We rent survey aircraft to mapping contractors. They need a long-range fixed-wing drone that flies a whole day's lines over pipelines, forest and coast without landing. Crews change weekly, the aircraft live in vans, and landings are often hard. A crew must be able to rig it from parts, swap a failed control actuator in the field without cutting a wire, and never connect a plug wrongly. One dead battery must not take away control. If the tail drops on landing, the propeller must stay off the ground.

It takes off and lands on its own wheels from short prepared strips. It carries our survey camera looking straight down: 6 kg, a 170 mm square base on four M6 bolts 140 mm apart, 22.2 V and 110 W. Our workshop services one engine, a petrol opposed twin of 170 cc and 13 kW that weighs 4.8 kg and is held by M8 on 112 x 100 mm; the aircraft must take it.

The maker is a builder of small unmanned aircraft. It has wood, plastics, sheet-metal, machining, printing and electronics shops, and outside foundries, moulders, platers and stockists. It does no laminating.

| Need | Target or limit |
|---|---|
| Wingspan | 6 m |
| Take-off mass | 100 kg at most |
| Payload | 30 kg, with fuel for the full range |
| Range | 1000 km at 120 km/h |
| Flight loads | 3.8 g; 1.5 times that without breaking |
| Landing | 1.8 m/s of sink at 100 kg, nothing bent |
| Hard stop | 9 g forward, fuel and batteries stay put |
| Packed | no piece longer than 3 m |
| Engine stop | at least 1.5 m from the propeller |
| Weather | full sun, light rain, -10 to 40 °C |
| Volume | 100 a year |

# The design

**What 1000 km and 30 kg ask for**

At 120 km/h the flight lasts 8.3 hours. I allow 28 litres of petrol, 21 kg. With a dry aircraft of 45 kg and 30 kg of payload that makes 96 kg. The tank then allows 3.4 L/h, which at 0.5 kg/kWh is 5 kW at the shaft.

At 3.8 g the wing lifts 100 x 9.81 x 3.8 = 3.7 kN. A landing at 1.8 m/s brings 100 x 1.8² / 2 = 162 J.

**Camera in front, engine behind**

An engine in the nose would take the camera's place and blow its exhaust past the lens. So the engine pushes from the back of the pod. A single tail boom would have to pass above or below a 762 mm propeller. Two booms, 740 mm either side of the centre, pass beside it with 334 mm between blade tip and boom.

The tank's middle lies at 31% of the wing's chord, so burning fuel hardly moves the balance. The engine's weight behind the wheels has to be answered in the nose: the camera and three 2.5 kg batteries do that.

The propeller clears the runway by 149 mm. A skid under each lower fin, 238 mm up, touches first if the tail drops. About 75 mm then remains under the blades, or 23 mm with the main gear pushed up 75 mm.

**A wing that fits the van**

Two half-wings would be 3 m each, the van's whole length, with a joint where bending is greatest. I use three sections: a centre of 1.81 m and outer panels of 2.1 m. At 3.8 g each half carries 1.86 kN at about 1.4 m, or 2.6 kN·m at the middle. Carbon strips of 24 x 3 mm, 72 mm apart, take 36 kN, which is 500 MPa. At the panel joint 1.2 kN·m bends a 45 x 40 mm carbon tube to 360 MPa. It slides about 400 mm into each side, and one M5 screw keeps the panel on.

Four M8 bolts hold the wing to two 7075 beams across the pod. Aluminium hangers lead their pull down into plywood webs beside the tank.

**Skins without laminating**

Carbon sandwich shells would be lighter and much stiffer, but every one would come from outside, and a rental fleet wants spare skins quickly. I vacuum-form ABS: 2 mm for the pod, 1 mm for wing, booms and tail. Each shape is split into shells that leave their tools, and wing and tail part at the leading edge. Polystyrene cores stop the thin skins from wrinkling. Bought carbon takes the real loads, including 0.5 mm sheet inside the centre wing against the booms' twist.

Each boom hides a 30 x 60 x 1.5 mm carbon tube. With 280 N at the tail, 1.52 m behind its bolt, it sees 426 N·m, or 139 MPa across the bolt's hole.

**Eight surfaces, one servo**

Every surface has the same 4.5 N·m servo, used steadily at 1.5 N·m. An aileron at cruise needs about 680 Pa x 0.117 m² x 0.11 m x 0.3 = 2.6 N·m; its linkage gives 3.0 steadily. An elevator half needs 1.3 and has 2.6; a rudder needs 0.8 and has 2.2. A flap at 35° needs 1.7 of the 2.0 N·m it has there at 80 km/h, so flaps stay up above that speed. Three more servos work steering, throttle and choke. Steering gets 4.5 x 30/24 = 5.6 N·m at stall, against at most 3.2 to scrub the standing nose wheel sideways.

**Landing hard, week after week**

Telescopic main legs would need seals, guides and strong pivots in a plywood pod. One bent bow of 7075, 12 mm thick, does the job alone. It rocks between rubber pads in two clamps, so its middle bends too. At 1.8 m/s I estimate 2.2 kN a wheel and 75 mm of travel: 2.16 kN x 340 mm on 84 x 12 mm is 365 MPa. The nose wheel trails on a rocking fork that pulls a piston down on a coil spring inside the steering tube. Neither gear has a damper.

**Petrol beside ABS**

Petrol attacks ABS. Filler, cock and vent therefore stand in a printed nylon sump that reaches through the belly and drains below it. The plywood there must be varnished, which the model doesn't show yet. The firewall is 12 mm plywood faced with stainless sheet, and the cowl is PPSU. An aluminium baffle makes the cooling air pass the cylinder fins and keeps the carburettor on the cold side.

At 9 g a full tank pulls about 1.9 kN on a strap rated at 3 kN. The payload batteries lean on the nose frame through a plywood box.

**Power, plugs and leads**

Two 20 Ah batteries feed the servos, each through its own ideal diode; either alone would feed their 2.5 A for about 8 hours, less what the avionics draw. Eleven stalled servos and two brakes draw 46 A through a 60 A switch. Each servo has its own fuse. Leads run inside wing and boom tubes to plugs that mate as the sections close, and the right wing's harness is keyed apart from the left's. The charger's plug has a third key, as with the right wing's it would also fit that wing's root socket while the lid is off. A round plug can be turned to meet another key, so the pattern of its twelve contacts must fit in one position only. The choke servo's plug is keyed apart from the throttle servo's, whose lead reaches it; a spare choke servo therefore comes with its own plug. The ignition has its own battery.

**Making a hundred**

The formed ABS shells need only simple female tools, and the cowl a male one. Frames, ribs and webs are laser-cut plywood with tenons and slots, so they locate each other. Tail nodes, fin tips and servo covers are nylon powder prints and the wing tips PETG filament prints, since their shapes would each need a mould. Tail pins, hubs and axles are turned; hinge gussets are planed beech. Carbon tubes, hinges, bearings, engine, servos and avionics are bought.

**Build and service**

The pod's plywood skeleton is bonded first and lowered into its tub. Engine and cowl follow, then the deck. Wing panels, fins and tailplane are each built on one skin and closed with the other; the booms are built round their tubes. Gear, tank and electronics go in, then the sections are bolted up.

A surface's servo comes out on its cover with four cover screws, the pushrod's screw and one plug. The tank slides forward under the hatch once the wing is off, its hoses and sender lead are loose, and door, strap, camera and the electronics in its way are out. The payload batteries are charged in place because they are ballast. With two of them out the aircraft sits on its tail, so the booms must be propped first, on two padded stands, adjustable from 400 to 460 mm, that must come with every aircraft and have still to be drawn.

**Check against the brief**

- Span: met, 6.0 m.
- Take-off mass and payload: missed on paper, to be weighed. The budget gives 96 kg. ABS is heavy, and I estimate 67 kg with camera and batteries but no fuel, against a budgeted 58.5. If that holds, 30 kg of payload leaves room for 22 litres, and the full range is missed. With 28 litres it would weigh 104.5 kg, so 4.5 kg must come out, first from the ABS shells; how thin they can go has to be tested. Or would 25.5 kg of payload at full range do?
- Range: to be tested. It needs drag of about 105 N or less.
- Flight loads: to be tested. At 5.7 g the caps reach 750 MPa and the joiner 540 MPa; their margin isn't shown until the makers give compressive strengths. The centre wing's perforated rear web and the payload floor are the pieces I trust least, and their stresses must be worked out.
- Landing: to be tested. The bow's 365 MPa stays below yield, about 460 MPa, but its fatigue and the nose leg's load have still to be worked out. Without dampers the aircraft will bounce; if it bounces too hard, the gear needs them.
- Hard stop: the tank strap holds on paper; the bonded frames and the tape under the ignition battery are to be tested.
- Packed: met, 2.56 m for a boom with its fin.
- Rigging: to be tried by a crew; wing, booms and tail take 22 bolts and screws.
- Short strips: not shown. Take-off and landing runs must be calculated; how long are your strips?
- Engine stop: met, 1.65 m.
- Battery loss: not yet met. The two feeds keep control at first, but one battery alone doesn't last 8.3 hours. When one drops out, the autopilot makes for the nearest strip. The servos' 2.5 A and the avionics' 8 W, about 1.3 A, come to 3.8 A. If one battery fails after 6 hours, the other, drained evenly until then, has 20 - 6 x 1.9 = 8.6 Ah left, enough for 2.2 hours or 260 km in still air; after a later failure the planned landing is within reach. So no route may lead more than 260 km from a strip in still air, or 2.2 x 90 = 198 km where the way there can meet 30 km/h of headwind. What frost takes off that has to be tested. Would you accept that limit on routes? If not, each battery needs 8.3 x 3.8 = 32 Ah. The ignition has only one battery, and its loss stops the engine; it needs a second.
- Actuator swap: met for the eight surfaces, no wire is cut. Throttle and choke need propeller and cowl off, and steering needs the payload batteries out, so these three are workshop jobs and miss the brief. The cowl needs a door to its two servos, and the steering servo must come out with the batteries in place; both have to be worked out.
- Plugs: not yet shown. The two wings' harnesses and the charger have three different keys, and the throttle and choke servos two. The camera's plug shares the left wing's key, but neither lead reaches the other's socket. The contacts' pattern has to be settled with the supplier.
- Propeller in a tail strike: to be tested. On paper 23 mm remains at the design landing, less what the engine sags on its rubber mounts and the booms bend above the skids. That bend is still to be calculated; if too little remains, the lower fins must be longer.
- Camera and engine: both fit their bolt patterns. The camera's 110 W at 22.2 V takes 41 Ah in 8.3 hours, of 66 Ah aboard. Any other payload needs at least the same moment in the nose.
- Weather: to be tested; warm ABS is the concern.
- Volume: the processes suit 100 a year; not costed.

**Overweight, with three servos out of reach**

The changes to weight and servo access aren't in the model that follows. Both hold up its release, the weight only if 25.5 kg of payload won't do. The second ignition battery, the test of the flight batteries in frost, the plugs' contacts and the sums still open above hold it up too.

design.py (build123d, millimetres) builds the pieces and their assembly, and ends with product, the parts list, where each made piece names the folder of its shop programs. Its other words: bodies: what moves as one, the first standing still; joins: how the copies of a body hold; joints: a tree, each at 0 in the pose drawn; stops: copies that meet at the end of a range; loops: pins that close a linkage; rolls: how it runs on the floor; springs: their two ends; cables: drawn only; order: each copy with the way it comes from, and how far; show: about six seconds of the product at work; along: threaded on before the wire is fixed; carries: the load of its use; yearly: how many are made in a year; spec: the ratings, loads, sizes and flows of such a product; drives: what moves each axis; tools: tool points with their payload; balances: it walks, flies, swims or balances. Part 1 of 6:

FILE: design.py
import math
from dataclasses import dataclass
from functools import cache

from build123d import *

# x runs along the span to the aircraft's left, y aft from the nose, z up from the runway.


def sin(angle):
    return math.sin(math.radians(angle))


def cos(angle):
    return math.cos(math.radians(angle))


def tan(angle):
    return math.tan(math.radians(angle))


# Joints between pieces
BOND = 0.15  # line of adhesive (methacrylate; epoxy on foam) between a shell and what it is bonded to
SEAM = 0.09  # a shell stops this short of its parting plane
SLOT = 0.2  # play of a tenon in its slot
FIT = 0.05  # between flat faces that are bonded
WASHER, SMALL_WASHER = 1.6, 0.8  # ISO 7089: M6 and M8; M4
THIN, PLY, STOUT, THICK, HEAVY = 3, 4, 6, 9, 12  # birch plywood

# Sections, as shares of the chord: nose pole, crest pole, last pole, start of the straight run, its slope
INCIDENCE = 2
WING_UPPER = (0.03, (0.085, 0.182), 0.61, 0.68, 0.245)
WING_LOWER = (0.014, (0.018, 0.03), 0.1, 0.25, tan(INCIDENCE))
TAIL_SIDE = (0.019, (0.06, 0.042), 0.22, 0.36, 0.056)
WING_WALL, TAIL_WALL, POD_WALL = 1, 1, 2
NOSE_RELIEF = 2  # ribs and cores stop this short of the leading edge, where the seam has its fillet of adhesive
FOAM = 20  # kg/m3 of the cores; a skin on them wrinkles at 0.75% of strain, and 3.8 g with 20 K of sun asks 0.5%
LINER, LINER_Y = 0.5, (160, 444)  # carbon sheet at 45 degrees inside both centre skins; with the webs, a box of 13000 N m2 against twist

# Wing; its own y and z start at the leading edge and follow the chord
SPAN, JOINT_X, TIP_X = 6000, 905, 2885
ROOT_CHORD, TIP_CHORD = 572, 415
LEAD_Y, WING_FLAT = 1042, 614  # leading edge; height of the flat underside
JOINT_GAP = 0.5  # each side of the panel joint
TIP_ROWS = [(0, 0, 0, 1, 0), (20, 8, 1, 0.98, 0), (42, 32, 3, 0.92, -1), (64, 72, 6, 0.8, -3), (84, 128, 10, 0.63, -6),
            (100, 200, 15, 0.43, -10), (111, 280, 20, 0.24, -13), (SPAN / 2 - TIP_X, 340, 26, 0.1, -15)]  # out, nose back, tail in, thickness, droop
TIP_WALL, TIP_NOSE, TIP_RIDGE = 2, (30, 52), 8  # its room starts this far back, at this slope, under a gable; a piece of its own
TIP_EDGE = 1.6  # thinnest trailing edge of a tip
NOTCH_Y = 1133  # where the pod's shoulder ends in the wing
LID_HALF, LID_FRONT, LID_BACK, LID_R, LID_GAP = 138, 169, 436, 8, 0.6
LID_NOTCH, LID_NOTCH_X = (26, 5), 74  # two in its rear edge, to lift it by
SPAR_SHARE, WING_CAP, CENTRE_WEB = 0.31, (24, 3), THICK  # for 3.8 g at 100 kg
WEB_TONGUE = 40  # height of a main web's tenon in the rib at a panel joint
WEB_DOUBLERS = {"centre": (THICK, 480), "outer": (STOUT, 1400)}  # thickness and far end; beside the joiners they keep the webs' shear under 8.5 MPa at 5.7 g
ROOT_RIB_X, PLAIN_RIB_X, BOOM_RIB_GAP = 133, (200, 510), 70
LID_BEAM, LID_BEAM_Y, LID_WINDOW = (248, 9), (199, 272, 346, 420), (126, 194, 426)  # the window in the liner, on whose rim the lid lies
LID_SCREWS, LID_INSERT, LID_PILOT = [(k * ROOT_RIB_X, y) for k in (-1, 1) for y in LID_BEAM_Y], (4, 5), (4.1, 9)
OUTER_RIB_X, OUTER_LIGHT_X, CORE_WAY = 1310, 2100, 22  # the rib that ends the sleeves; holes in the main web start; cable way
RIB_HOLES, RIB_RIM, TAIL_RIB_RIM = (0.12, 0.23, 0.42, 0.53, 0.63), 11, 7.3  # lightening holes; the fourth carries the cables
WEB_HOLE_PITCH = 66
JOINERS = {"Main": (135, 21.5, 45, 40, 48), "Rear": (370, 18, 20, 17, 22)}  # y, z, outside, bore, sleeve
SLEEVE_PLAY = 0.2
LOCK_X, LOCK_Y, LOCK_Z = 886, 208, 50  # the screw that keeps an outer panel on; top of its tab
TAB_WIDTH, TAB_THICK, LOCK_BLOCK = 20, 5, 6  # thickness of the block over the tab, on which the screw's head bears
BOLT_BLOCK, WIDE_WASHER = (30, 64, 30), 2  # bonded and screwed to the root ribs; ISO 7093, M8
BOLT_BLOCK_SCREW, WING_BOLT_Y = 16, (1265, 1440)  # its screws, each side of the bolt; a front bolt pulls 3.6 kN at 3.8 g
WING_BOLTS = [(k * (ROOT_RIB_X - (HEAVY + BOLT_BLOCK[0]) / 2 - FIT), y) for k in (-1, 1) for y in WING_BOLT_Y]
BOLT_PLATE_Y, NUT_BLOCK = (1235, 1476), (24, 12)
HARNESS_SLOT, HARNESS_Y = (60, 30), 1375  # in the floor of the bay under the lid
PLUG_D, PLUG_FLATS, PLUG_LENGTH, PLUG_NOSE, PLUG_CODE = 16, 14.6, 20, 7, 90

# Control surfaces
WING_FLAP, TAIL_FLAP = 110, 95  # chords
AILERON_X, END_GAP = 1813, 4
HINGE_GAP, COVE = 1.2, 19  # skins and spars stand this far from the hinge line
LEAF_WIDTH, LEAF_LENGTH, LEAF_THICK, KNUCKLE = 20, 25, 1, 1.5  # each leaf runs through a notch in its web or spar
HINGE_BLOCK, HINGE_BLOCK_NOSE, HINGE_BLOCK_DEPTH = 36, 2.5, {"wing": (14, 14), "tail": (9, 6.5)}  # length; from the pin; fixed and moving
EDGE_STRIP = (3.6, 1.9)  # the gap between the skins where the strip in the trailing edge starts and ends
HORN_THICK, HORN_HOLES, HORN_FOOT, HORN_TONGUE, HORN_DEPTH = 3, (17, 32), (21, 63), (24, 52), (7.8, 4.2)
LONG_LINK, SHORT_LINK, LINK_END, BALL_WIDTH = 112, 72, 11, 8  # between balls; where the rod starts
SERVO_BODY, SERVO_WIDE, SERVO_DOWN, SERVO_UP = (-30.3, 10.1), 20, 26.7, 10  # standard servo, 40 x 20
SERVO_EARS, EAR_THICK = (-37.35, 17.15), 2.5
EAR_HOLES = [(x, y) for x in (-34.85, 14.65) for y in (-5, 5)]  # 49.5 x 10
ARM, ARM_LOW, ARM_THICK = 24, 13.4, 3
SERVO_LIFT = 10.5  # from the cover to the servo's axis
BALL_X = ARM_LOW + ARM_THICK + BALL_WIDTH / 2
COVER, COVER_THICK, COVER_MID, COVER_PITCH, COVER_R = 72, 1.6, (-4, -10), 60, 6
FRAME_SIZE, FRAME_WINDOW, FRAME_CORNER, MOUNT_BOSS = 84, 62, 14, 7
SERVO_PLUG, SERVO_PLUG_AT, SERVO_SOCKET = (6, 16, 10), (22.5, -6), 12  # beside the servo, on its cover; length of the harness's half

# Booms
BOOM_X, BOOM_R, BOOM_LOW, BOOM_HIGH = 740, 25, 457, 545
BOOM_NOSE, BOOM_NOSE_R, BOOM_RAMP, RAMP_R, CONE_Y = 1125, 108, (1600, 1725), 160, 2790
CONE_ROWS = [(3180, 25), (3215, 24), (3255, 20.5), (3300, 13.5), (3350, 3.5)]  # y, half width
TUBE, TUBE_WALL, TUBE_R, TUBE_Z, TUBE_Y = (30, 60), 1.5, 4, 503, (1240, 2930)  # 560 N on the tailplane turns it by 1.5 degrees
BOOM_SLEEVE, BOOM_PILOT = (12, 8.5), 10  # a crush sleeve round each bolt; its end pilots in the wing before the plug meets
BOOM_BOLTS, BOOM_SEAT, BOOM_PLUG_Y, HARDPOINT = (1257, 1455), 467, 1345, 24
FORMER_Y = range(1800, CONE_Y, 165)
NODE_Y, NODE_WALL = (2860, 3060), 2.5  # from the end of its spigot to the end of its box

# Tail
TAIL_Y, TAIL_Z, TAIL_CHORD, TAIL_HALF = 2850, 520, 500, BOOM_X - BOOM_R - THIN - 1
TAIL_SPAR, TAIL_CAP = 0.25, (12, 1.5)
TAIL_PIN_RIB_X = TAIL_HALF - 76
TAIL_PINS, TAIL_PIN_D, TAIL_PIN_X, TAIL_PLUG_Y = (100, 305), 12, (BOOM_X - 110, BOOM_X - 3), 235
TAIL_SEAT = 13  # the node backs the cone's skin under the head of each pin's screw
FIN_Z, FIN_LEAN, FIN_SPAN, FIN_LEAD, FIN_CHORD = 560, 18, 400, (2870, 3400), (580, 275)
FIN_TIP_ROOM = (10, 1.6, 0.2)  # a pocket from below: its depth above the skins, its wall, the share of the chord where it starts
FIN_TIP_ROWS = [(0, 0, 0, 1, 0), (8, 14, -4, 0.95, 0), (15, 36, -8, 0.75, 0), (20, 75, -11, 0.48, 0), (23, 140, -13, 0.18, 0)]
FIN_RIB_S, FIN_WIRE_Y, RUDDER_FOOT = 290, 3125, 8
VENTRAL_Z, VENTRAL_LEAN, VENTRAL_SPAN, VENTRAL_LEAD, VENTRAL_CHORD = 442, 12, 195, (3030, 3435), (425, 140)
SKID_ROWS = [(0, 0, 0, 1, 0), (6, 15, -3, 0.92, 0), (11, 34, -2, 0.68, 0), (14, 56, 5, 0.35, 0)]
KEEL_Z, KEEL_SLIM, SPIGOT = 510, 0.965, 8  # where the two fins' roots meet inside the cone
TENON = {"fin": (18, 38), "ventral": (12, 44)}  # width and length of a main web's tenon
FIN_TUBE = (15, 1.5, 300)  # side, wall and length of the square carbon tube that takes a fin's bending into the node

# Pod; its own y and z start at the nose and follow the hatch seam
POD_Z, POD_PITCH, POD_END, HATCH_END, HATCH_GAP = 474, 3, 1750, 970, 0.6
HATCH_HALF, HATCH_R, THUMB_NOTCH = 182, 110, (24, 6)  # the rear seam in plan, which rakes it aft up the sides; diameter and depth
POD_DRAFT, NOSE_DRAFT = 1.6, 2
# Poles of the lines: y, half width, height, depth, fullness above and below, tumblehome, drop, cheek, chin
POD_ROWS = [(0, 0, 0, 0, 2, 2.3, 0, 0, 0, 0), (0, 33, 31, 98, 2, 2.5, 0, 0, 0, 0), (45, 88, 79, 150, 2.1, 2.9, 0, 0, 0, 0),
            (160, 141, 135, 187, 2.2, 3.6, 0, 0, 0, 0), (330, 174, 170, 208, 2.3, 4.4, 0, 0, 0, 0), (540, 177, 164, 221, 2.4, 5, 0, 0, 0, 0),
            (740, 173, 133, 230, 2.6, 5.5, 4, 0, 0, 0), (880, 172, 119, 233, 3, 6, 12, 0, 0, 0), (970, 172, 119, 233, 3.8, 6, 14, 0, 0, 0),
            (1045, 172, 134, 233, 7.5, 6, 10, 0, 0, 0), (1115, 172, 151, 233, 13, 6, 7, 0, 0, 0), (1220, 172, 156, 233, 12, 6, 7, 0, 0, 0),
            (1400, 172, 112, 233, 6, 6.2, 6, 0, 0, 0), (1560, 171, 66, 232, 4.4, 6, 2, 0, 0, 0), (1690, 168, 53, 206, 3.4, 4.1, 0, 0, 0, 0),
            (1790, 165, 46, 180, 3.1, 3.4, 0, 0, 0, 0)]
COWL_ROWS = [(1730, 167, 50, 196, 3.3, 3.8, 0, 0, 0, 60), (1780, 165, 47, 182, 3.1, 3.4, 0, 0, 0, 58), (1850, 122, 56, 156, 2.6, 3, 0, -18, 40, 44),
             (1915, 100, 64, 128, 2.3, 2.6, 0, -36, 60, 16), (1950, 86, 62, 108, 2.2, 2.4, 0, -44, 34, 0), (1978, 66, 54, 82, 2, 2.2, 0, -49, 0, 0),
             (1992, 42, 38, 44, 2, 2, 0, -50, 0, 0)]
COWL_END, CHEEK_HALF, CHIN_HALF = 1986, 50, 105  # the chin is a scoop of 100 cm2 that reaches below the belly
COWL_SCREWS, COWL_RING = [(1, 55), (1, 125), (-1, 12), (-1, 168), (-1, 42), (-1, 138)], (14, 8)  # half, angle; length, depth
COWL_RING_GAP = 256
BELLY_HOLE, DRAIN_D, DRAIN_Y = 8, 6, (985, 1495)  # for the brakes' leads; water drains of tank bay and rear bay
FIREWALL_HOLE, FIREWALL_HOLES = 12, {"ignition": (100, -35), "fuel": (-100, 5), "throttle": (-100, -110)}  # each has a way of its own
SHIELD, FIREWALL_WINDOW = 0.4, 72  # stainless sheet on the firewall's engine side; it covers a window in the plywood
FIREWALL = HEAVY + FIT + SHIELD
OUTLETS = [(-68, 68, -160, -112), (84, 134, -78, -22), (-134, -84, -78, -22)]  # behind the baffle, where the propeller draws on them
BAFFLE_THICK, BAFFLE_GAP, BAFFLE_PLAY, BAFFLE_R, SEAL_THICK, SEAL_LAP, SEAL_SQUEEZE = 1.5, 9, 1.5, 4, 2, 7, 0.7  # gap to the cowl, for the engine to rock on its mounts; play and corners round the engine
BAFFLE_LUGS = [(0, 52), (0, -52), (0, -116), *((k * x, z) for x, z in ((70, 54), (88, -55)) for k in (-1, 1))]  # x and z from the crank; its first mode, 140 Hz with the seal, lies above the engine's speeds
FRAME_Y, FRAME_THICK = (130, 520, 965, 1475, 1625), (HEAVY, STOUT, STOUT, STOUT, STOUT)
TRAY_FRAME_Y = 230  # under the batteries
FLOOR_Z, TANK_FLOOR_Z, BAY_HALF = 346, 363, 149
SILL_OUT, SILL_IN, SILL_NOSE = BAY_HALF + 2 * FIT, 146, 62  # its inner edge, bonded to the tank web, and under the hatch
FLOOR_TENON_X, FLOOR_TENON, BEARER_X, BEARER_D = 55, 36, 100, 12
FLOOR_WINDOW, FLOOR_WAIST = (85, 850, 935), (112, 545, 778)  # half width, from, to
TRAY_WINDOWS = [(96, 32), (-26, 26)]  # under the board: size, places
WEB_TENON_Y, WEB_TENON = (1190, 1400), 60
WEB_END_TENON, WEB_END_Z = 24, {2: (410, 455, 500), 3: (395, 435, 575)}  # a tank web's tenons in the frames at its ends
WEB_HOLES, WEB_SHOULDER = [(104, 1050, 455), (104, 1178, 470), (60, 1352, 480)], (1225, 545)  # diameter, y, z; where its top edge starts to fall, and to what height
WING_BEAM, BEAM_HOLE, BEAM_HOLE_X = (20, 18), 11, range(7, 90, 15)  # wide and deep: 320 MPa at the bolt at 5.7 g; the second holes pass the harnesses
HANGER, HANGER_THICK, HANGER_Z = (36, 22), 2, (613, 374)  # wide at the top and the foot; its lap on the web bears 0.9 MPa at 5.7 g
HANGER_SCREW_Z, HANGER_BOLT_Z, BEAM_TAPPED = 603, (583, 385), 16  # into the beam's end; through the web, beside the tank's round edges
DUCT_Z, TOP_DUCT = (328, 328, 343), (22, 626)  # cable ways under the floors and over the tank, stopped with sealant at the tank's front frame
TANK, TANK_R, TANK_WALL, TANK_PAD, NECK_D, NECK_LENGTH, NECK_Z = (280, 486, 224), 30, 3, 6, 50, 24, 52  # 28 litres
TOP_PAD, END_PAD, END_PAD_X = 4, 16, 96  # foam, squeezed to 3 and 12
TANK_STRAP, BUCKLE = 25, (44, 5, 32)  # round the tank and the rear frame; the full tank pulls 1.9 kN at 9 g
TANK_PLAY, DOOR_HALF, DOOR_TOP, DOOR_CORNER, DOOR_TENON, DOOR_SCREW = 3, 145, 618, 33, (115, 30), (62, 608)  # the tank slides out forward, under the hatch
LATCH_Y, LATCH_Z, LATCH, LATCH_ENDS = 858, -13, (96, 14, 2), (-38, 38)
HATCH_STUDS, HATCH_SLIDE = [(-28, 46), (28, 46)], 12  # their heads slide aft under keyholes in the sills
SWITCHES, SWITCH_Z, PITOT_AT = {"Stop switch": 340, "Avionics switch": 425, "Payload switch": 465}, -60, (50, 440)  # y in the left wall
# Every joint of the fuel system in the pod stands over a nylon sump, which reaches through the belly and drains below it
SUMP_X, SUMP_Y, SUMP_Z, SUMP_WALL = (-40, 34, 122), (1486, 1532), (312, 368, 412), 1.6  # lip, and the well's sides; the well; floor, foot of the slope, rim
FUEL_VALVES, VALVE_Y, SPOUT, SPOUT_AT = {"Vent mast": 50, "Fuel cock": 78, "Filler valve": 106}, 1515, (9, 6, 22), (64, 1493)  # x in its floor; the drain: outside, bore, length
VENT_MAST, VENT_LOOP_Z = 50, 606  # its mouth lies below the cowl's scoop, and takes a return hose while the tank is filled

# Main gear
GEAR_Y, GEAR_Z, WHEEL_X, WHEEL_D, WHEEL_WIDTH = 1340, 307, 455, 176, 56
BOW_THICK, BOW_WIDTH, BOW_FLAT, BOW_FOOT = 12, (84, 42), 132, 64
BOW_R, BOW_SWEEP, BOW_STRAIGHT, KNEE_R = 280, 60, 2, 135
GEAR_BOLT_X, GEAR_BOLT_Y, GEAR_BLOCK = 115, 50, (24, 114)  # the bolts pass before and behind the bow, which has no hole there
CLAMP_WIDTH, CLAMP_BASE, CLAMP_PLAY, BOW_PAD, BOW_PAD_GAP = 15, 8, 1.5, 3, 2.5  # the bow rocks between two rubber pads in each clamp
BOW_EAR = (7, 8, 24)  # high, and long at tip and root: the ears bear on the clamps and hold the bow sideways
GEAR_BEAM, GEAR_NUT = (30, 280, 20), (14, GEAR_BLOCK[1], 8)  # a beam under the gear plate takes the wheel's drag, 200 N m, to the rear frame
RIM_D, RIM_SEAT, RIM_BORE, HUB_HALF, HUB_WEB, HUB_BOSS, RIM_LIP = 108, 98, 93, 22, 4, 36, 3
HUB_BOLTS, HUB_BOLT_R, HUB_WINDOW, HUB_BORE = 5, 31, 17, 22
HUB_RING, HUB_RING_SEAT = (27.97, 24, 9.6), (28, 5)  # it centres one half on the other
AXLE_D, AXLE_COLLAR, BEARING_D, BEARING_WIDTH = 12, 17, 28, 8  # bearing 6001
AXLE_JOURNAL = AXLE_D - 0.02  # the wheel slides on by hand; its inner rings stand still, and the nut clamps them
AXLE_SHANK, AXLE_FLANGE, AXLE_FLATS = 14, (28, 6, 12), 24  # fitted in the bow; diameter, thickness, and the end of its cone; for a spanner
BEARING_SEAT, TYRE_BORE = BEARING_D - 0.015, 95.5  # both tight
DISC_D, DISC_THICK, DISC_STANDOFF, BRACKET_THICK = 100, 2, 36, 3
CALIPER_SCREWS, DOWEL_UP = [(50, -12), (50, 12)], 19
BRAKE_LEAD, LEAD_LIFT, LEAD_CLIP, LEAD_CLIP_S = 3, 4, (10, 1.5, 6), range(30, 256, 75)  # its diameter, and how far behind the bow it runs; a clip's foot, its thickness, and its jaw; their places along a leg

# Nose gear
STRUT_Y, STRUT_D, STRUT_BORE, STRUT_Z, STRUT_PLAY = 104, 22, 18, (131, 436), 0.05  # the play is ground off the tube
PIVOT, LEVER, NOSE_AXLE = (STRUT_Y, 140), (84, 188), (128, 62)  # y, z
NOSE_WHEEL_D, NOSE_WHEEL_WIDTH, FORK_HALF, FORK_THICK = 124, 34, 19, 3
YOKE_LENGTH, YOKE_THICK, PIN_D, STROKE = 100, 10, 6, 31
PISTON_LENGTH, SPRING_SEAT, SPRING_D, SPRING_WIRE, SPRING_COILS, SPRING_PRELOAD = 18, 158, 17.5, 3.5, 19, 5  # 900 N on the wheel at the stop, 4.7 times its standing load
BLOCK_Z, BLOCK_HALF, BLOCK_FRONT, BLOCK_SCREWS = (360, 420), 22.5, 20, [(x, z) for x in (-16.5, 16.5) for z in (372, 408)]
BUSH_D, BUSH_FLANGE, COLLAR_D, COLLAR_HIGH, TILLER = 25, 1.5, 32, 12, 30
COLLAR_BORE, STEER, BLOCK_WASHER = STRUT_D, 30, 1.2

CRANK_Z, MOUNTS, MOUNT_LENGTH = -50, [(x, z) for x in (-56, 56) for z in (-50, 50)], 30
MOUNT_STUD, MOUNT_TAPPED = 20, 13
ENGINE_PLATE, CYLINDER_Y, EXHAUST_X, HUB_Y = (50, 56), 110, 66, 243  # from the firewall
FIN_D, HEAD_FIN_D, FIN_X, HEADER_D, PIPE_D = 92, 78, range(52, 116, 8), 26, 16
SILENCER_D, SILENCER_AT, SILENCER_Y, PIPE_DROP = 42, (35, -78), (CYLINDER_Y - 22, CYLINDER_Y + 34), 8  # under the crankcase, 24 from the cowl
HEADER = ((EXHAUST_X, -42), SILENCER_AT)
THROTTLE_Y, THROTTLE_X, THROTTLE = 18, 24, 37
CHOKE_Y, CHOKE, CHOKE_LINK = 12, 30, 92
NEEDLE_Y, NEEDLE_HOLE = (30, 38), 16  # the carburettor's needles are set through a hole in the cowl
PROP_D, PROP_PITCH, PROP_HUB, PROP_BOLT_R, PROP_PARKED = 762, 457, 28, 17, 40  # 30 x 18 inches: 13 kW at 6400 a minute, and 176 km/h by its pitch

# Equipment on the tray: size, and middle in x and y
PAYLOAD_PACK, PAYLOAD_PACKS, FLIGHT_PACK, PACK_PLAY = (91, 205, 64), 3, (46, 140, 76), 1
BOX_FRONT = FRAME_Y[0] + FRAME_THICK[0] / 2 + FIT  # the battery box leans on the nose frame, and holds the packs against 9 g forward
BOX_BACK, BOX_HALF, BOX_HIGH = BOX_FRONT + THICK + PAYLOAD_PACK[1] + 2 * PACK_PLAY, 48.5, PAYLOAD_PACKS * PAYLOAD_PACK[2]
BOX_TENON, BOX_TENON_X, BOX_TENON_Y, BOX_TENON_Z, PACK_STOP = 24, 28, (155, 218), (60, 160), (44, 40)
PAYLOAD_PACK_Y, FLIGHT_PACK_AT = BOX_BACK - PACK_PLAY - PAYLOAD_PACK[1] / 2, (78, BOX_BACK - PACK_PLAY - FLIGHT_PACK[1] / 2)
PACK_STOP_Y = BOX_BACK - FLIGHT_PACK[1] - 2 * PACK_PLAY - PLY / 2
STRAP_WIDTH, STRAP_THICK, STRAP_Y = 20, 1.5, {"Flight": (250, 320), "Payload": (185, 285)}
BOARD, BOARD_AT, BOARD_THICK, STANDOFF = (124, 112), (-69, 453), 1.6, 10
BOARD_HOLES = [(0, 2), *((a * (BOARD[0] / 2 - 5), b * (BOARD[1] / 2 - 5)) for a in (-1, 1) for b in (-1, 1))]
MODULES = {"Autopilot": ((45, 84, 24), (25, 425)), "Telemetry radio": ((34, 58, 13), (80, 400)), "Receiver": ((26, 44, 11), (118, 400)),
           "Airspeed sensor": ((20, 24, 10), (118, 455)), "Master switch": ((90, 28, 18), (-93, 542))}
GNSS_AT, GNSS_MAST, TRAY_SLOT = (78, 475), 190, (20, 495)
ANTENNA_AT, ANTENNA_JACK, ANTENNA = (10, -22), (9, 14), (5, 82)  # on the radio's lid; diameter and height of its SMA plug, and of its quarter-wave whip
PAYLOAD_SOCKET, CHARGE_SOCKET = (-30, 570), (-2, 545)  # the payload's packs balance the aircraft, and are charged where they lie
IGNITION_BOX, IGNITION_BOX_AT = (48, 66, 26), (106, -92)  # on the engine's side of the firewall, in x and z

# On the payload floor; the camera is the buyer's, and balances the engine
CAMERA_Y, CAMERA_BASE, CAMERA_PITCH, CAMERA_HEAD, LENS, CAMERA_PORT = 680, (170, 8), 140, (96, 96, 196), (64, 44), 80
CAMERA_GRAMS, PAYLOAD_PACK_GRAMS = 6000, 2500
IGNITION_PACK, IGNITION_PACK_AT, LEAD_HOLE = (140, 46, 38), (-62, 810), (60, 830)
FUSE_HOLDER, PAYLOAD_FUSE_AT, IGNITION_FUSE_AT, TAP_FUSE_AT = (14, 30, 26), (-12, 378), (32, 800), (118, 366)


# Plain shapes, by their corners and ends
def span(x0, x1, y0, y1):
    return outline([(x0, y0), (x1, y0), (x1, y1), (x0, y1)])


def outline(corners):
    return Face(Wire.make_polygon([Vector(*c) for c in corners]))


def disc(d, x=0, y=0):
    return Face(Wire.make_circle(d / 2, Plane((x, y, 0))))


def block(x0, x1, y0, y1, z0, z1):
    return Solid.make_box(abs(x1 - x0), abs(y1 - y0), abs(z1 - z0), Plane((min(x0, x1), min(y0, y1), min(z0, z1))))


def rod(d, start, end):
    way = Vector(*end) - Vector(*start)
    return Solid.make_cylinder(d / 2, way.length, Plane(Vector(*start), z_dir=way))


def arcs(points):
    """A chain of arcs through an odd number of points."""
    points, edges = [Vector(*p) for p in points], []
    for a, b, c in zip(points[::2], points[1::2], points[2::2]):
        bent = (b - a).cross(c - a).length / (c - a).length > 0.002
        edges.append(Edge.make_three_point_arc(a, b, c) if bent else Edge.make_line(a, c))
    return edges


def lines(*points):
    return [Edge.make_line(Vector(*a), Vector(*b)) for a, b in zip(points, points[1:])]


def turned(corners):
    """A solid of revolution about z, from corners (diameter, z)."""
    return Solid.revolve(outline([(d / 2, 0, z) for d, z in corners]), 360, Axis.Z)


def solve(function, target, low, high):
    """Where a rising function reaches the target."""
    for _ in range(30):
        middle = (low + high) / 2
        low, high = (middle, high) if function(middle) < target else (low, middle)
    return low


def frame(origin, x, z):
    return Location(Plane(Vector(*origin), x_dir=Vector(*x), z_dir=Vector(*z)))


def facing(origin, z):
    return Location(Plane(Vector(*origin), z_dir=Vector(*z)))


def spot(place, x=0, y=0, z=0):
    return (place * Pos(x, y, z)).position


def way(place, x=0, y=0, z=0):
    return spot(place, x, y, z) - place.position


def other_hand(shape):
    with BuildPart() as part:
        add(shape.mirror(Plane.YZ))
    return part.part


def tube(outside, bore, length):
    with BuildPart() as part:
        with BuildSketch():
            Circle(outside / 2)
            Circle(bore / 2, mode=Mode.SUBTRACT)
        extrude(amount=length / 2, both=True)
    return part.part


# Flying surfaces
@dataclass(frozen=True)
class Panel:
    """A straight-tapered surface: x along its span, y aft, z through its thickness. side is 1 above the chord and -1 below."""
    root: float
    tip: float
    lead: tuple
    chord: tuple
    upper: tuple
    lower: tuple
    wall: float
    flap: float = 0
    cap: tuple = ()  # width and thickness of the main spar's carbon caps
    liner: float = 0  # what a liner and its adhesive add to the wall

    def rate(self, pair):
        return (pair[1] - pair[0]) / (self.tip - self.root)

    def width(self, x):
        return self.chord[0] + self.rate(self.chord) * (x - self.root)

    def at(self, x, share):
        return self.lead[0] + self.rate(self.lead) * (x - self.root) + share * self.width(x)

    def sweep(self, share):
        return self.rate(self.lead) + share * self.rate(self.chord)

    def section(self, side):
        return self.upper if side > 0 else self.lower

    def point(self, x, side, t, inset=0):
        """y and z, inset below the surface: t runs 0 to 1 round the nose, and on to 2 along the straight."""
        nose, crest, last, straight, slope = self.section(side)
        c, edge = self.width(x), self.wall + FIT
        if t <= 1:
            poles = [(0, 0), (0, nose * c), (crest[0] * c, crest[1] * c + edge), *((s * c, slope * (1 - s) * c + edge) for s in (last, straight))]
            while len(poles) > 2:
                poles = [(a[0] + t * (b[0] - a[0]), a[1] + t * (b[1] - a[1])) for a, b in zip(poles, poles[1:])]
            dy, dz = poles[1][0] - poles[0][0], poles[1][1] - poles[0][1]
            y, z = poles[0][0] + t * dy, poles[0][1] + t * dz
        else:
            short = max(1.55 * inset, (2 * (inset - edge) + 0.6) / (self.upper[4] + self.lower[4]))
            y = straight * c + (t - 1) * (c - short - straight * c)
            z, dy, dz = edge + slope * (c - y), 1, -slope
        ny, nz, drift = -dz / math.hypot(dy, dz), dy / math.hypot(dy, dz), self.sweep(y / c)
        deep = inset / math.hypot(1, ny * drift)
        return self.at(x, 0) + y - deep * ny * (1 + drift ** 2), side * (z - deep * nz)

    def height(self, x, y, side, inset=0):
        return self.point(x, side, solve(lambda t: self.point(x, side, t, inset)[0], y, 0, 2), inset)[1]

    def lining(self, y):
        """From the outside to what is bonded in."""
        return self.wall + BOND + self.liner * (LINER_Y[0] < y < LINER_Y[1])

    def room(self, x, y):
        """Floor and ceiling for what is bonded in."""
        return [self.height(x, y, side, self.lining(y)) for side in (-1, 1)]

    def profile(self, x, inset=0, slim=1):
        edges, ends = [], []
        for side in (1, -1):
            count = 2 * round(4 + 12 * self.section(side)[3])
            points = [self.point(x, side, t, inset) for t in [k / count for k in range(count + 1)] + [2]]
            points = [(y, z * slim) for y, z in points]
            edges += arcs(points[:-1]) + lines(*points[-2:])
            ends.append(points[-1])
        return Wire(edges + lines(*ends))

    def body(self, x0, x1, inset=0):
        first, last = (Plane.YZ.offset(x) * self.profile(x, inset) for x in (x0, x1))
        return Solid.extrude(Face(first), (x1 - x0, 0, 0)) if self.chord[0] == self.chord[1] else Solid.make_loft([first, last], True)

    def hinge(self, x, aft=0):
        """y of a line that lies aft of the hinge line, measured square to it."""
        return self.at(x, 1) - self.flap + aft * math.hypot(1, self.sweep(1))

    def flat(self, x, side, inset=0):
        """A frame on the straight run over the hinge line: z out of the skin, y aft and square to the hinge."""
        slope = self.section(side)[4]
        out = Vector(-slope * self.sweep(1), slope, side).normalized()
        origin = Vector(x, self.hinge(x), side * (self.wall + FIT + slope * self.flap)) - out * inset
        return frame(origin, Vector(1, self.sweep(1), 0).normalized() * side, out)


CENTRE = Panel(-JOINT_X, JOINT_X, (0, 0), (ROOT_CHORD, ROOT_CHORD), WING_UPPER, WING_LOWER, WING_WALL, WING_FLAP, WING_CAP, LINER + FIT)
OUTER = Panel(JOINT_X, TIP_X, (0, 0), (ROOT_CHORD, TIP_CHORD), WING_UPPER, WING_LOWER, WING_WALL, WING_FLAP, WING_CAP)
TAILPLANE = Panel(-TAIL_HALF, TAIL_HALF, (0, 0), (TAIL_CHORD, TAIL_CHORD), TAIL_SIDE, TAIL_SIDE, TAIL_WALL, TAIL_FLAP, TAIL_CAP)
FIN = Panel(0, FIN_SPAN, FIN_LEAD, FIN_CHORD, TAIL_SIDE, TAIL_SIDE, TAIL_WALL, TAIL_FLAP)
VENTRAL = Panel(0, VENTRAL_SPAN, VENTRAL_LEAD, VENTRAL_CHORD, TAIL_SIDE, TAIL_SIDE, TAIL_WALL)

ON_WING = Pos(0, LEAD_Y, WING_FLAT + ROOT_CHORD * sin(INCIDENCE) + (WING_WALL + FIT) * cos(INCIDENCE)) * Rot(-INCIDENCE, 0, 0)
ON_TAIL = Pos(0, TAIL_Y, TAIL_Z)
ON_FIN = frame((BOOM_X, 0, FIN_Z), (sin(FIN_LEAN), 0, cos(FIN_LEAN)), (-cos(FIN_LEAN), 0, sin(FIN_LEAN)))
ON_VENTRAL = frame((BOOM_X, 0, VENTRAL_Z), (sin(VENTRAL_LEAN), 0, -cos(VENTRAL_LEAN)), (cos(VENTRAL_LEAN), 0, sin(VENTRAL_LEAN)))
ON_BOOM = Location(Plane.YZ.offset(BOOM_X))
ON_POD = Pos(0, 0, POD_Z) * Rot(POD_PITCH, 0, 0)
ON_ENGINE = ON_POD * Pos(0, POD_END, CRANK_Z)


@dataclass(frozen=True)
class Surface:
    """A control surface and its linkage. Its angle counts toward the side that carries the servo."""
    panel: Panel
    ends: tuple
    hinged: int  # the side whose skin carries the hinges
    driven: int  # the side that carries the servo
    station: float
    hinges: int
    travel: tuple
    horn: float
    bias: float = 0  # the servo's arm leans aft by this at rest

    def axis(self, x):
        return self.panel.flat(x, self.hinged, self.panel.wall + BOND + KNUCKLE)

    def stations(self):
        """Where its hinges stand."""
        pitch = (self.ends[1] - self.ends[0] - 155) / (self.hinges - 1)
        return [self.ends[0] + 55 + k * pitch for k in range(self.hinges)]

    def linkage(self):
        """A frame on the driven skin, with the pushrod in its y-z plane and the hinge line below its origin."""
        skin = self.panel.flat(self.station, self.driven)
        return skin * Pos(0, spot(skin.inverse() * self.axis(self.station)).Y, 0)

    def servo(self):
        """The servo's axis, in the linkage's frame."""
        z = -(self.panel.wall + BOND + SERVO_LIFT)
        return -math.sqrt(LONG_LINK ** 2 - (self.horn - z - ARM * cos(self.bias)) ** 2) - ARM * sin(self.bias), z

    def cover(self):
        return self.linkage() * Pos(-BALL_X, self.servo()[0], -(self.panel.wall + BOND))


FLAP = Surface(OUTER, (JOINT_X + END_GAP, AILERON_X - END_GAP / 2), -1, -1, 1480, 4, (0, 35), HORN_HOLES[1], 25)
AILERON = Surface(OUTER, (AILERON_X + END_GAP / 2, TIP_X - END_GAP), 1, -1, 2260, 4, (-20, 15), HORN_HOLES[0])
ELEVATOR = Surface(TAILPLANE, (END_GAP / 2, TAIL_HALF - END_GAP / 2), 1, -1, 380, 3, (-20, 20), HORN_HOLES[1])
RUDDER = Surface(FIN, (RUDDER_FOOT, FIN_SPAN + FIN_TIP_ROWS[-1][0]), 1, 1, 132, 3, (-25, 25), HORN_HOLES[1])


# Skins, ribs and webs that all flying surfaces share
def skin(panel, x0, x1, side, cuts=()):
    with BuildPart() as part:
        add(panel.body(x0, x1))
        add(panel.body(x0 - 1, x1 + 1, panel.wall), mode=Mode.SUBTRACT)
        split(bisect_by=Plane.XY.offset(side * SEAM), keep=Keep.TOP if side > 0 else Keep.BOTTOM)
        for cut in cuts:
            extrude(cut, amount=100, both=True, mode=Mode.SUBTRACT)
    return part.part


def rounded(face, radius):
    return face.fillet_2d(radius, face.vertices())


def seen_from_above(place, corners):
    return outline([tuple(spot(place, x, y))[:2] for x, y in corners])


def behind_hinge(panel):
    x0, x1 = panel.root - 40, panel.tip + 40
    return outline([(x0, panel.hinge(x0, -HINGE_GAP - BOND)), (x1, panel.hinge(x1, -HINGE_GAP - BOND)), (x1, panel.at(x1, 1) + 20), (x0, panel.at(x0, 1) + 20)])


def servo_opening(surface):
    half = COVER / 2 + 0.5
    corners = [(COVER_MID[0] + a * half, COVER_MID[1] + b * half) for a, b in ((-1, -1), (1, -1), (1, 1), (-1, 1))]
    return rounded(seen_from_above(surface.cover(), corners), COVER_R)


def plug_hole(x, y):
    """Round, with two flats that clock the connector."""
    return disc(PLUG_D + SLOT, x, y) & span(x - PLUG_D, x + PLUG_D, y - (PLUG_FLATS + SLOT) / 2, y + (PLUG_FLATS + SLOT) / 2)


def rib_hole(panel, x, share):
    """Diameter and middle of a lightening hole."""
    low, high = panel.room(x, panel.at(x, share))
    return round(high - low - 2 * (TAIL_RIB_RIM if panel.upper == TAIL_SIDE else RIB_RIM)), panel.at(x, share), (low + high) / 2


def rib(panel, x, thickness, front=None, back=None, holes=(), cuts=(), gap=BOND):
    """A rib across the span at x, drawn to the smaller of its two faces."""
    tapered = panel.chord[0] != panel.chord[1]
    with BuildPart() as part:
        with BuildSketch():
            add(Face(panel.profile(x + tapered * thickness / 2, panel.wall + gap)))
            add(span(front or panel.at(x, 0) + NOSE_RELIEF, back or panel.at(x, 1), -100, 100), mode=Mode.INTERSECT)
            for cut in [*(disc(*rib_hole(panel, x, share)) for share in holes), *cuts]:
                add(cut, mode=Mode.SUBTRACT)
        extrude(amount=thickness / 2, both=True)
    return part.part


def before_web(panel, x, thickness, web=THIN):
    """Where a rib ends against the web in front of the hinges."""
    return min(panel.hinge(x + k * thickness / 2, -COVE - web) for k in (-1, 1)) - FIT


def web_place(start, end):
    along = Vector(end[0] - start[0], end[1] - start[1], 0).normalized()
    return frame((*start, 0), along, (along.Y, -along.X, 0))


def web(panel, start, end, thickness, caps=0, ribs=(), holes=True, cuts=(), adds=(), light=(-SPAN, SPAN)):
    """An upright web between two points in plan, slotted from above for the ribs that cross it. Its holes lie between the stations light."""
    place, length = web_place(start, end), math.dist(start, end)
    edges = []
    for s in (0, length):
        rooms = [panel.room(*tuple(spot(place, s, 0, k * thickness / 2))[:2]) for k in (-1, 1)]
        edges.append((max(r[0] for r in rooms) + caps, min(r[1] for r in rooms) - caps))
    low, high = (lambda s, k=k: edges[0][k] + (edges[1][k] - edges[0][k]) * s / length for k in (0, 1))
    slots = [((x - start[0]) * length / (end[0] - start[0]), t) for x, t in ribs]
    with BuildPart() as part:
        with BuildSketch():
            add(outline([(0, low(0)), (length, low(length)), (length, high(length)), (0, high(0))]))
            for more in adds:
                add(more)
            for s, t in slots:
                add(span(s - t / 2 - SLOT, s + t / 2 + SLOT, (low(s) + high(s)) / 2 - 0.5, 100), mode=Mode.SUBTRACT)
            for k in range(1, int(length / WEB_HOLE_PITCH) * holes):
                s = k * WEB_HOLE_PITCH
                if light[0] < spot(place, s).X < light[1] and all(abs(s - other) > WEB_HOLE_PITCH / 2 for other in [at for at, _ in slots] + [cut.center().X for cut in cuts]):
                    add(disc(round((high(s) - low(s)) * 0.55), s, (low(s) + high(s)) / 2), mode=Mode.SUBTRACT)
            for cut in cuts:
                add(cut, mode=Mode.SUBTRACT)
        extrude(amount=thickness / 2, both=True)
    return part.part


def spar_line(panel, share, x0, x1):
    return (x0, panel.at(x0, share)), (x1, panel.at(x1, share))


def hinge_line(panel, aft, x0, x1):
    return (x0, panel.hinge(x0, aft)), (x1, panel.hinge(x1, aft))


def spar_slots(panel, x, share, thickness, doubler=0):
    """What a rib gives up where it crosses the main spar, and the doubler behind it."""
    y = panel.at(x, share)
    low, high = panel.room(x, y)
    cuts = [span(y - (thickness + SLOT) / 2, y + (thickness + SLOT) / 2 + doubler + SLOT * bool(doubler), -100, (low + high) / 2 + 0.5)]
    half, deep = panel.cap[0] / 2 + 2 * SLOT, panel.cap[1] + 0.9
    return cuts + [span(y - half, y + half, -100, low + deep), span(y - half, y + half, high - deep, 100)]


def doubler_line(panel, web_thickness, thickness, x0, x1):
    return [(x, y + (web_thickness + thickness) / 2 + FIT) for x, y in spar_line(panel, SPAR_SHARE, x0, x1)]


def hinge_notches(surface, line, hands=(1,)):
    """Where the hinges' leaves pass between a web and the skin."""
    place, side, cuts = web_place(*line), surface.hinged, []
    half = LEAF_WIDTH / 2 + 0.5 + 7 * abs(surface.panel.sweep(1))
    for hand in hands:
        for x in surface.stations():
            at = surface.axis(x).position
            s = spot(place.inverse(), hand * at.X, at.Y, at.Z).X
            edge = min(side * surface.panel.room(*tuple(spot(place, s, 0, k * THIN / 2))[:2])[side > 0] for k in (-1, 1))
            cuts.append(span(s - half, s + half, side * (edge - LEAF_THICK - SLOT), side * 100))
    return cuts


def core(panel, x0, x1, front, back, cuts=()):
    """Foam that fills a bay between two ribs. front and back give y for an x."""
    with BuildPart() as part:
        add(panel.body(x0, x1, panel.wall + BOND))
        extrude(outline([(x0 - 1, front(x0 - 1)), (x1 + 1, front(x1 + 1)), (x1 + 1, back(x1 + 1)), (x0 - 1, back(x0 - 1))]), amount=100, both=True, mode=Mode.INTERSECT)
        for cut in cuts:
            add(cut, mode=Mode.SUBTRACT)
    return part.part


def nose_core(panel, share, x0, x1, cuts=(), clear=0):
    """It backs the seam in the leading edge, and sets both skins' edges in line."""
    clear = clear or panel.cap[0] / 2 + 0.5
    return core(panel, x0, x1, lambda x: panel.at(x, 0) + NOSE_RELIEF, lambda x: panel.at(x, share) - clear, cuts)


def rear_core(panel, share, x0, x1, cuts):
    return core(panel, x0, x1, lambda x: panel.at(x, share) + panel.cap[0] / 2 + 2.5, lambda x: panel.hinge(x, -LEAF_LENGTH - 1.5), cuts)


def servo_pocket(surface, depth):
    half = FRAME_SIZE / 2 + 4
    return surface.cover() * block(COVER_MID[0] - half, COVER_MID[0] + half + 10, COVER_MID[1] - half - 14, COVER_MID[1] + half, -depth, 5)


def tip_loft(panel, rows, wall=0):
    """A rounded end beyond the panel's tip; with wall, the room inside it."""
    wires, x, c = [], panel.tip, panel.width(panel.tip)
    for k, (out, back, short, thick, droop) in enumerate(rows):
        back += wall * k * 0.6
        out = out or (-1 if wall else BOND)
        move = lambda y, z: Vector(x + out, panel.at(x, 0) + back + (y - panel.at(x, 0)) * (c - back - short) / c, z * thick + droop)
        nose = [move(*panel.point(x, 1 if j > 0 else -1, abs(j) / 10, wall / thick)) for j in range(10, -11, -1)]
        low, high = (move(*panel.point(x, side, 2, wall / thick)) for side in (-1, 1))
        end, r = (low + high) / 2, max((high.Z - low.Z) / 2, 0 if wall else TIP_EDGE / 2)
        tail = [end + Vector(0, -r, -r), end, end + Vector(0, -r, r)]
        wires.append(Wire([Edge.make_spline(nose, parameters=list(range(21))), *lines(nose[-1], tail[0]), *arcs(tail), *lines(tail[-1], nose[0])]))
    return Solid.make_loft(wires)


def plugged_tip(panel, rows, back):
    """A solid end cap with a spigot that enters the skins."""
    with BuildPart() as part:
        add(tip_loft(panel, rows))
        add(panel.body(panel.tip - SPIGOT, panel.tip + BOND, panel.wall + BOND) & block(0, 2 * panel.tip, 0, back, -50, 50))
        if panel.flap:
            extrude(behind_hinge(panel), amount=50, both=True, mode=Mode.SUBTRACT)
    return part.part


# Centre wing
CENTRE_HALF = JOINT_X - JOINT_GAP
END_RIB_X, SLEEVE_RIB_X = CENTRE_HALF - HEAVY / 2, PLAIN_RIB_X[1] + (THIN + HEAVY) / 2 + FIT
BOOM_RIB_X = (BOOM_X - BOOM_RIB_GAP / 2, BOOM_X + BOOM_RIB_GAP / 2)
CENTRE_RIBS = [(ROOT_RIB_X, HEAVY), *((x, THIN) for x in PLAIN_RIB_X), (SLEEVE_RIB_X, HEAVY), *((x, STOUT) for x in BOOM_RIB_X)]
CENTRE_SPAR = spar_line(CENTRE, SPAR_SHARE, FIT - END_RIB_X + HEAVY / 2, END_RIB_X - HEAVY / 2 - FIT)
CENTRE_REAR = hinge_line(CENTRE, -COVE - THIN / 2, CENTRE_SPAR[0][0], CENTRE_SPAR[1][0])
NOTCH_DEEP = NOTCH_Y - LEAD_Y - 1
WING_FLOOR = WING_FLAT + CENTRE.lining(LID_FRONT)
CABLE_HOLE = rib_hole(CENTRE, 0, RIB_HOLES[3])[1:]
CENTRE_DOUBLER = doubler_line(CENTRE, CENTRE_WEB, *WEB_DOUBLERS["centre"], CENTRE_SPAR[1][0])
CENTRE_BAYS = {"inner": (PLAIN_RIB_X[0] + THIN / 2 + SLOT, PLAIN_RIB_X[1] - THIN / 2 - SLOT), "sleeve": (SLEEVE_RIB_X + HEAVY / 2 + SLOT, BOOM_RIB_X[0] - STOUT / 2 - SLOT)}
SPAR_MID = sum(CENTRE.room(0, CENTRE.at(0, SPAR_SHARE))) / 2


def in_wing(x, y):
    """Where a point of the flat underside lies in the wing's own plan."""
    return tuple(spot(ON_WING.inverse(), x, y, WING_FLAT))[:2]


def notch(side):
    """The cut in a skin that clears the pod's shoulder."""
    if side < 0:
        half = pod_half_width(NOTCH_Y, WING_FLAT) + 1.5
        return rounded(span(-half, half, -40, NOTCH_DEEP + 11), 7)
    edge = []
    for share in (0, 0.1, 0.25, 0.4, 0.55, 0.72, 0.9):
        at = spot(ON_WING, 0, share * NOTCH_DEEP, max(CENTRE.height(0, share * NOTCH_DEEP, 1, WING_WALL), 0))
        edge.append((pod_half_width(at.Y, at.Z) + 1.5, share * NOTCH_DEEP))
    (x, y), r = edge[-1], 0.1 * NOTCH_DEEP
    edge += [(x - r + r * cos(45), y + r * sin(45)), (x - r, y + r)]
    left = [(-x, y) for x, y in edge]
    return Face(Wire([*arcs(edge), *lines(edge[-1], left[-1]), *arcs(left), *lines(left[0], (left[0][0] - 40, -40), (edge[0][0] + 40, -40), edge[0])]))


def lid_outline(gap):
    return rounded(span(-LID_HALF - gap, LID_HALF + gap, LID_FRONT - gap, LID_BACK + gap), LID_R + gap)

def floor_holes():
    """Through the lower skin and its liner: bolts, the booms' pilots and plugs, and the harness."""
    y, (wide, long) = in_wing(0, HARNESS_Y)[1], HARNESS_SLOT
    return [*(disc(10, *in_wing(*at)) for at in WING_BOLTS), *(disc(BOOM_SLEEVE[0] + 2, *in_wing(k * BOOM_X, at)) for k in (-1, 1) for at in BOOM_BOLTS),
            *(disc(PLUG_D + 4, *in_wing(k * BOOM_X, BOOM_PLUG_Y)) for k in (-1, 1)), rounded(span(-wide / 2, wide / 2, y - long / 2, y + long / 2), 10)]


def lock_holes():
    return [disc(10, k * LOCK_X, LOCK_Y) for k in (-1, 1)]


def centre_cuts(side):
    return [notch(side), lid_outline(LID_GAP), *lock_holes()] if side > 0 else [notch(side), *floor_holes()]


def liner(side, cuts):
    half = CENTRE_SPAR[1][0]
    with BuildPart() as part:
        add(CENTRE.body(-half, half, WING_WALL + FIT))
        add(CENTRE.body(-half - 1, half + 1, WING_WALL + CENTRE.liner), mode=Mode.SUBTRACT)
        add(block(-SPAN, SPAN, *LINER_Y, 0, side * 100), mode=Mode.INTERSECT)
        for cut in cuts:
            extrude(cut, amount=100, both=True, mode=Mode.SUBTRACT)
        for at in LID_SCREWS * (side > 0):
            add(lid_screw(*at) * rod(3.4, (0, 0, -5), (0, 0, 5)), mode=Mode.SUBTRACT)
    return part.part


def make_upper_liner():
    return liner(1, [rounded(span(-LID_WINDOW[0], LID_WINDOW[0], *LID_WINDOW[1:]), 2), *lock_holes()])


def make_lower_liner():
    return liner(-1, floor_holes())


def liner_rebates():
    """What ribs and cores give up for the liners."""
    return list((span(LINER_Y[0] - SLOT, LINER_Y[1] + SLOT, -100, 100) - Face(CENTRE.profile(0, CENTRE.lining(LID_FRONT)))).faces())


def centre_slots(doubler=0):
    return spar_slots(CENTRE, 0, SPAR_SHARE, CENTRE_WEB, doubler) + liner_rebates()


def make_centre_upper_skin():
    return skin(CENTRE, -CENTRE_HALF, CENTRE_HALF, 1, centre_cuts(1))


def make_centre_lower_skin():
    return skin(CENTRE, -CENTRE_HALF, CENTRE_HALF, -1, centre_cuts(-1))


def lid_screw(x, y):
    rise = (CENTRE.height(x, y + 1, 1) - CENTRE.height(x, y - 1, 1)) / 2
    return frame((x, y, CENTRE.height(x, y, 1)), (1, 0, 0), (0, -rise, 1))


def make_wing_lid():
    with BuildPart() as part:
        add(skin(CENTRE, -LID_HALF - 5, LID_HALF + 5, 1))
        extrude(lid_outline(0), amount=100, mode=Mode.INTERSECT)
        with BuildSketch():
            with Locations((-LID_NOTCH_X, LID_BACK), (LID_NOTCH_X, LID_BACK)):
                SlotOverall(LID_NOTCH[0], 2 * LID_NOTCH[1])
        extrude(amount=100, mode=Mode.SUBTRACT)
        for at in LID_SCREWS:
            add(lid_screw(*at) * rod(3.4, (0, 0, -5), (0, 0, 5)), mode=Mode.SUBTRACT)
    return part.part


def make_lid_beam():
    with BuildPart() as part:
        with BuildSketch():
            Rectangle(*LID_BEAM)
        extrude(amount=PLY / 2, both=True)
    return part.part


def sleeve_holes():
    return [disc(sleeve + SLOT, y, z) for y, z, _, _, sleeve in JOINERS.values()]


def web_tongue(start, end):
    return span(start, end, SPAR_MID - WEB_TONGUE / 2, SPAR_MID + WEB_TONGUE / 2)


def joint_holes(web_thickness, doubler, tab_room=TAB_THICK):
    """Through the two ribs that face each other at a panel joint."""
    y, half, high = CENTRE.at(0, SPAR_SHARE), web_thickness / 2 + SLOT, (WEB_TONGUE + SLOT) / 2
    tab = span(LOCK_Y - TAB_WIDTH / 2 - SLOT, LOCK_Y + TAB_WIDTH / 2 + SLOT, LOCK_Z - tab_room - SLOT, LOCK_Z + SLOT)
    return [*sleeve_holes(), span(y - half, y + half + doubler, SPAR_MID - high, SPAR_MID + high), tab, plug_hole(*CABLE_HOLE)]


def root_rib_pilots():
    x = LID_SCREWS[-1][0]
    return [Plane.YZ.offset(ROOT_RIB_X).location.inverse() * lid_screw(ROOT_RIB_X, y) for at, y in LID_SCREWS if at == x]


def bolt_block_screws():
    """y and z in the root rib."""
    return [tuple(spot(ON_WING.inverse(), 0, y + k * BOLT_BLOCK_SCREW, WING_FLOOR + BOLT_BLOCK[2] / 2))[1:] for y in WING_BOLT_Y for k in (-1, 1)]


def make_root_rib():
    with BuildPart() as part:
        add(rib(CENTRE, ROOT_RIB_X, HEAVY, NOTCH_DEEP + 12, before_web(CENTRE, 0, 0), RIB_HOLES[1:2], [*centre_slots(), plug_hole(*CABLE_HOLE), *(disc(5, *at) for at in bolt_block_screws())]))
        for place in root_rib_pilots():
            add(place * turned([(0, 0), (LID_PILOT[0], 0), (LID_PILOT[0], -LID_PILOT[1]), (0, -LID_PILOT[1] - 0.3 * LID_PILOT[0])]), mode=Mode.SUBTRACT)
    return part.part


def make_centre_rib():
    return rib(CENTRE, 0, THIN, None, before_web(CENTRE, 0, 0), RIB_HOLES[::2] + RIB_HOLES[3:4], centre_slots())


def make_sleeve_stop_rib():
    return rib(CENTRE, 0, THIN, None, before_web(CENTRE, 0, 0), (RIB_HOLES[0], *RIB_HOLES[2:4]), centre_slots(WEB_DOUBLERS["centre"][0]))


def make_sleeve_rib():
    return rib(CENTRE, 0, HEAVY, None, before_web(CENTRE, 0, 0), (RIB_HOLES[0], *RIB_HOLES[2:4]), centre_slots(WEB_DOUBLERS["centre"][0]) + sleeve_holes())


def make_boom_rib():
    return rib(CENTRE, 0, STOUT, None, before_web(CENTRE, 0, 0), RIB_HOLES[:1], [*centre_slots(WEB_DOUBLERS["centre"][0]), *sleeve_holes(), disc(24, *CABLE_HOLE)])


def make_centre_end_rib():
    return rib(CENTRE, 0, HEAVY, None, ROOT_CHORD - 12, holes=RIB_HOLES[:1], cuts=joint_holes(CENTRE_WEB, WEB_DOUBLERS["centre"][0], THICK))


def make_centre_main_web():
    """Solid beside the sleeves, where the joiners' couple raises its shear."""
    length = math.dist(*CENTRE_SPAR)
    return web(CENTRE, *CENTRE_SPAR, CENTRE_WEB, WING_CAP[1] + BOND, [(k * x, t) for x, t in CENTRE_RIBS for k in (-1, 1)],
               adds=[web_tongue(1 - HEAVY, 1), web_tongue(length - 1, length + HEAVY - 1)], light=(-PLAIN_RIB_X[1], PLAIN_RIB_X[1]))


def make_centre_web_doubler():
    length = math.dist(*CENTRE_DOUBLER)
    return web(CENTRE, *CENTRE_DOUBLER, WEB_DOUBLERS["centre"][0], WING_CAP[1] + BOND, CENTRE_RIBS[2:], holes=False, adds=[web_tongue(length - 1, length + HEAVY - 1)])


def sleeve_ways():
    return [rod(outside + SLOT, (-SPAN, y, z), (SPAN, y, z)) for y, z, _, _, outside in JOINERS.values()]


def centre_core(bay, nose):
    """Drawn about its middle, so that it serves both sides."""
    half = (CENTRE_BAYS[bay][1] - CENTRE_BAYS[bay][0]) / 2
    cuts = [Solid.extrude(Plane.YZ.offset(-half - 1) * face, (2 * half + 2, 0, 0)) for face in liner_rebates()] + sleeve_ways() * (bay == "sleeve")
    if nose:
        return nose_core(CENTRE, SPAR_SHARE, -half, half, cuts)
    return rear_core(CENTRE, SPAR_SHARE, -half, half, [*cuts, rod(CORE_WAY, (-SPAN, *CABLE_HOLE), (SPAN, *CABLE_HOLE))])


def make_centre_inner_nose_core():
    return centre_core("inner", True)


def make_centre_inner_rear_core():
    return centre_core("inner", False)


def make_centre_sleeve_nose_core():
    return centre_core("sleeve", True)


def make_centre_sleeve_rear_core():
    return centre_core("sleeve", False)


def make_centre_edge_core():
    return core(CENTRE, CENTRE_SPAR[0][0] + SLOT, CENTRE_SPAR[1][0] - SLOT, lambda x: LINER_Y[1] + 0.5, lambda x: ROOT_CHORD - 12)


def make_centre_rear_web():
    return web(CENTRE, *CENTRE_REAR, THIN)


def cap_place(panel, line, side):
    """A spar cap lies along the spar, tilted to the skin over it."""
    ends = [Vector(x, y, panel.height(x, y, side, panel.lining(y) + panel.cap[1] / 2 + 0.03 * (side > 0))) for x, y in line]
    x, y = line[0]
    across = Vector(0, 2, panel.height(x, y + 1, side) - panel.height(x, y - 1, side))
    along = (ends[1] - ends[0]).normalized()
    return frame((ends[0] + ends[1]) / 2, along, along.cross(across))


def cap(panel, line):
    with BuildPart() as part:
        Box(round(math.dist(*line)) - 2, *panel.cap)
    return part.part


def make_centre_spar_cap():
    return cap(CENTRE, CENTRE_SPAR)


def make_bolt_block():
    with BuildPart() as part:
        Box(*BOLT_BLOCK)
        Hole(4.5)
        add([across(3.8, 0, k * BOLT_BLOCK_SCREW) for k in (-1, 1)], mode=Mode.SUBTRACT)
    return part.part


def make_boom_plate():
    half = (BOOM_RIB_GAP - STOUT) / 2 - FIT
    with BuildPart() as part:
        with BuildSketch():
            add(span(-half, half, *BOLT_PLATE_Y))
            with Locations(*[(0, y) for y in BOOM_BOLTS]):
                Circle(BOOM_SLEEVE[0] / 2 + 0.15, mode=Mode.SUBTRACT)  # for the boom's pilots
            add(plug_hole(0, BOOM_PLUG_Y), mode=Mode.SUBTRACT)
        extrude(amount=HEAVY / 2, both=True)
    return part.part


def make_boom_nut():
    """Lies on the boom plate from rib to rib."""
    with BuildPart() as part:
        with BuildSketch():
            Rectangle(BOOM_RIB_GAP - STOUT - 2 * FIT, NUT_BLOCK[0])
            Circle(4, mode=Mode.SUBTRACT)  # M8
        extrude(amount=NUT_BLOCK[1] / 2, both=True)
    return part.part


def make_lock_block():
    with BuildPart() as part:
        with BuildSketch():
            add(span(-12, END_RIB_X - HEAVY / 2 - FIT - LOCK_X, -14, 14))
            Circle(2.75, mode=Mode.SUBTRACT)
        extrude(amount=LOCK_BLOCK / 2, both=True)
    return part.part


# Outer wings
OUTER_ROOT = JOINT_X + JOINT_GAP
OUTER_RIBS = [(OUTER_ROOT + STOUT / 2, STOUT), (OUTER_RIB_X - (THIN + HEAVY) / 2 - FIT, HEAVY), (OUTER_RIB_X, THIN), (TIP_X - STOUT / 2, STOUT)]
OUTER_SPAR = spar_line(OUTER, SPAR_SHARE, OUTER_ROOT + STOUT + 2 * FIT, TIP_X - STOUT - 2 * FIT)
OUTER_REAR = hinge_line(OUTER, -COVE - THIN / 2, OUTER_ROOT + SLOT, TIP_X - SLOT)
SLEEVES = {"centre": (PLAIN_RIB_X[1] + THIN / 2 + FIT, CENTRE_HALF), "outer": (OUTER_ROOT, OUTER_RIB_X - THIN / 2 - FIT)}
OUTER_DOUBLER = doubler_line(OUTER, PLY, WEB_DOUBLERS["outer"][0], OUTER_SPAR[0][0] + SLOT, WEB_DOUBLERS["outer"][1])
OUTER_BAYS = {"sleeve": (OUTER_ROOT + STOUT + 13, OUTER_RIBS[1][0] - HEAVY / 2 - SLOT), "long": (OUTER_RIB_X + THIN / 2 + SLOT, TIP_X - STOUT - SLOT)}
JOINER_X = (SLEEVES["centre"][0] + 0.5, SLEEVES["outer"][1] - 0.5)


def outer_cuts(side):
    return [behind_hinge(OUTER)] + (side < 0) * [servo_opening(FLAP), servo_opening(AILERON)]


def make_outer_upper_skin_left():
    return skin(OUTER, OUTER_ROOT, TIP_X, 1, outer_cuts(1))


def make_outer_lower_skin_left():
    return skin(OUTER, OUTER_ROOT, TIP_X, -1, outer_cuts(-1))


def make_outer_upper_skin_right():
    return other_hand(make_outer_upper_skin_left())


def make_outer_lower_skin_right():
    return other_hand(make_outer_lower_skin_left())
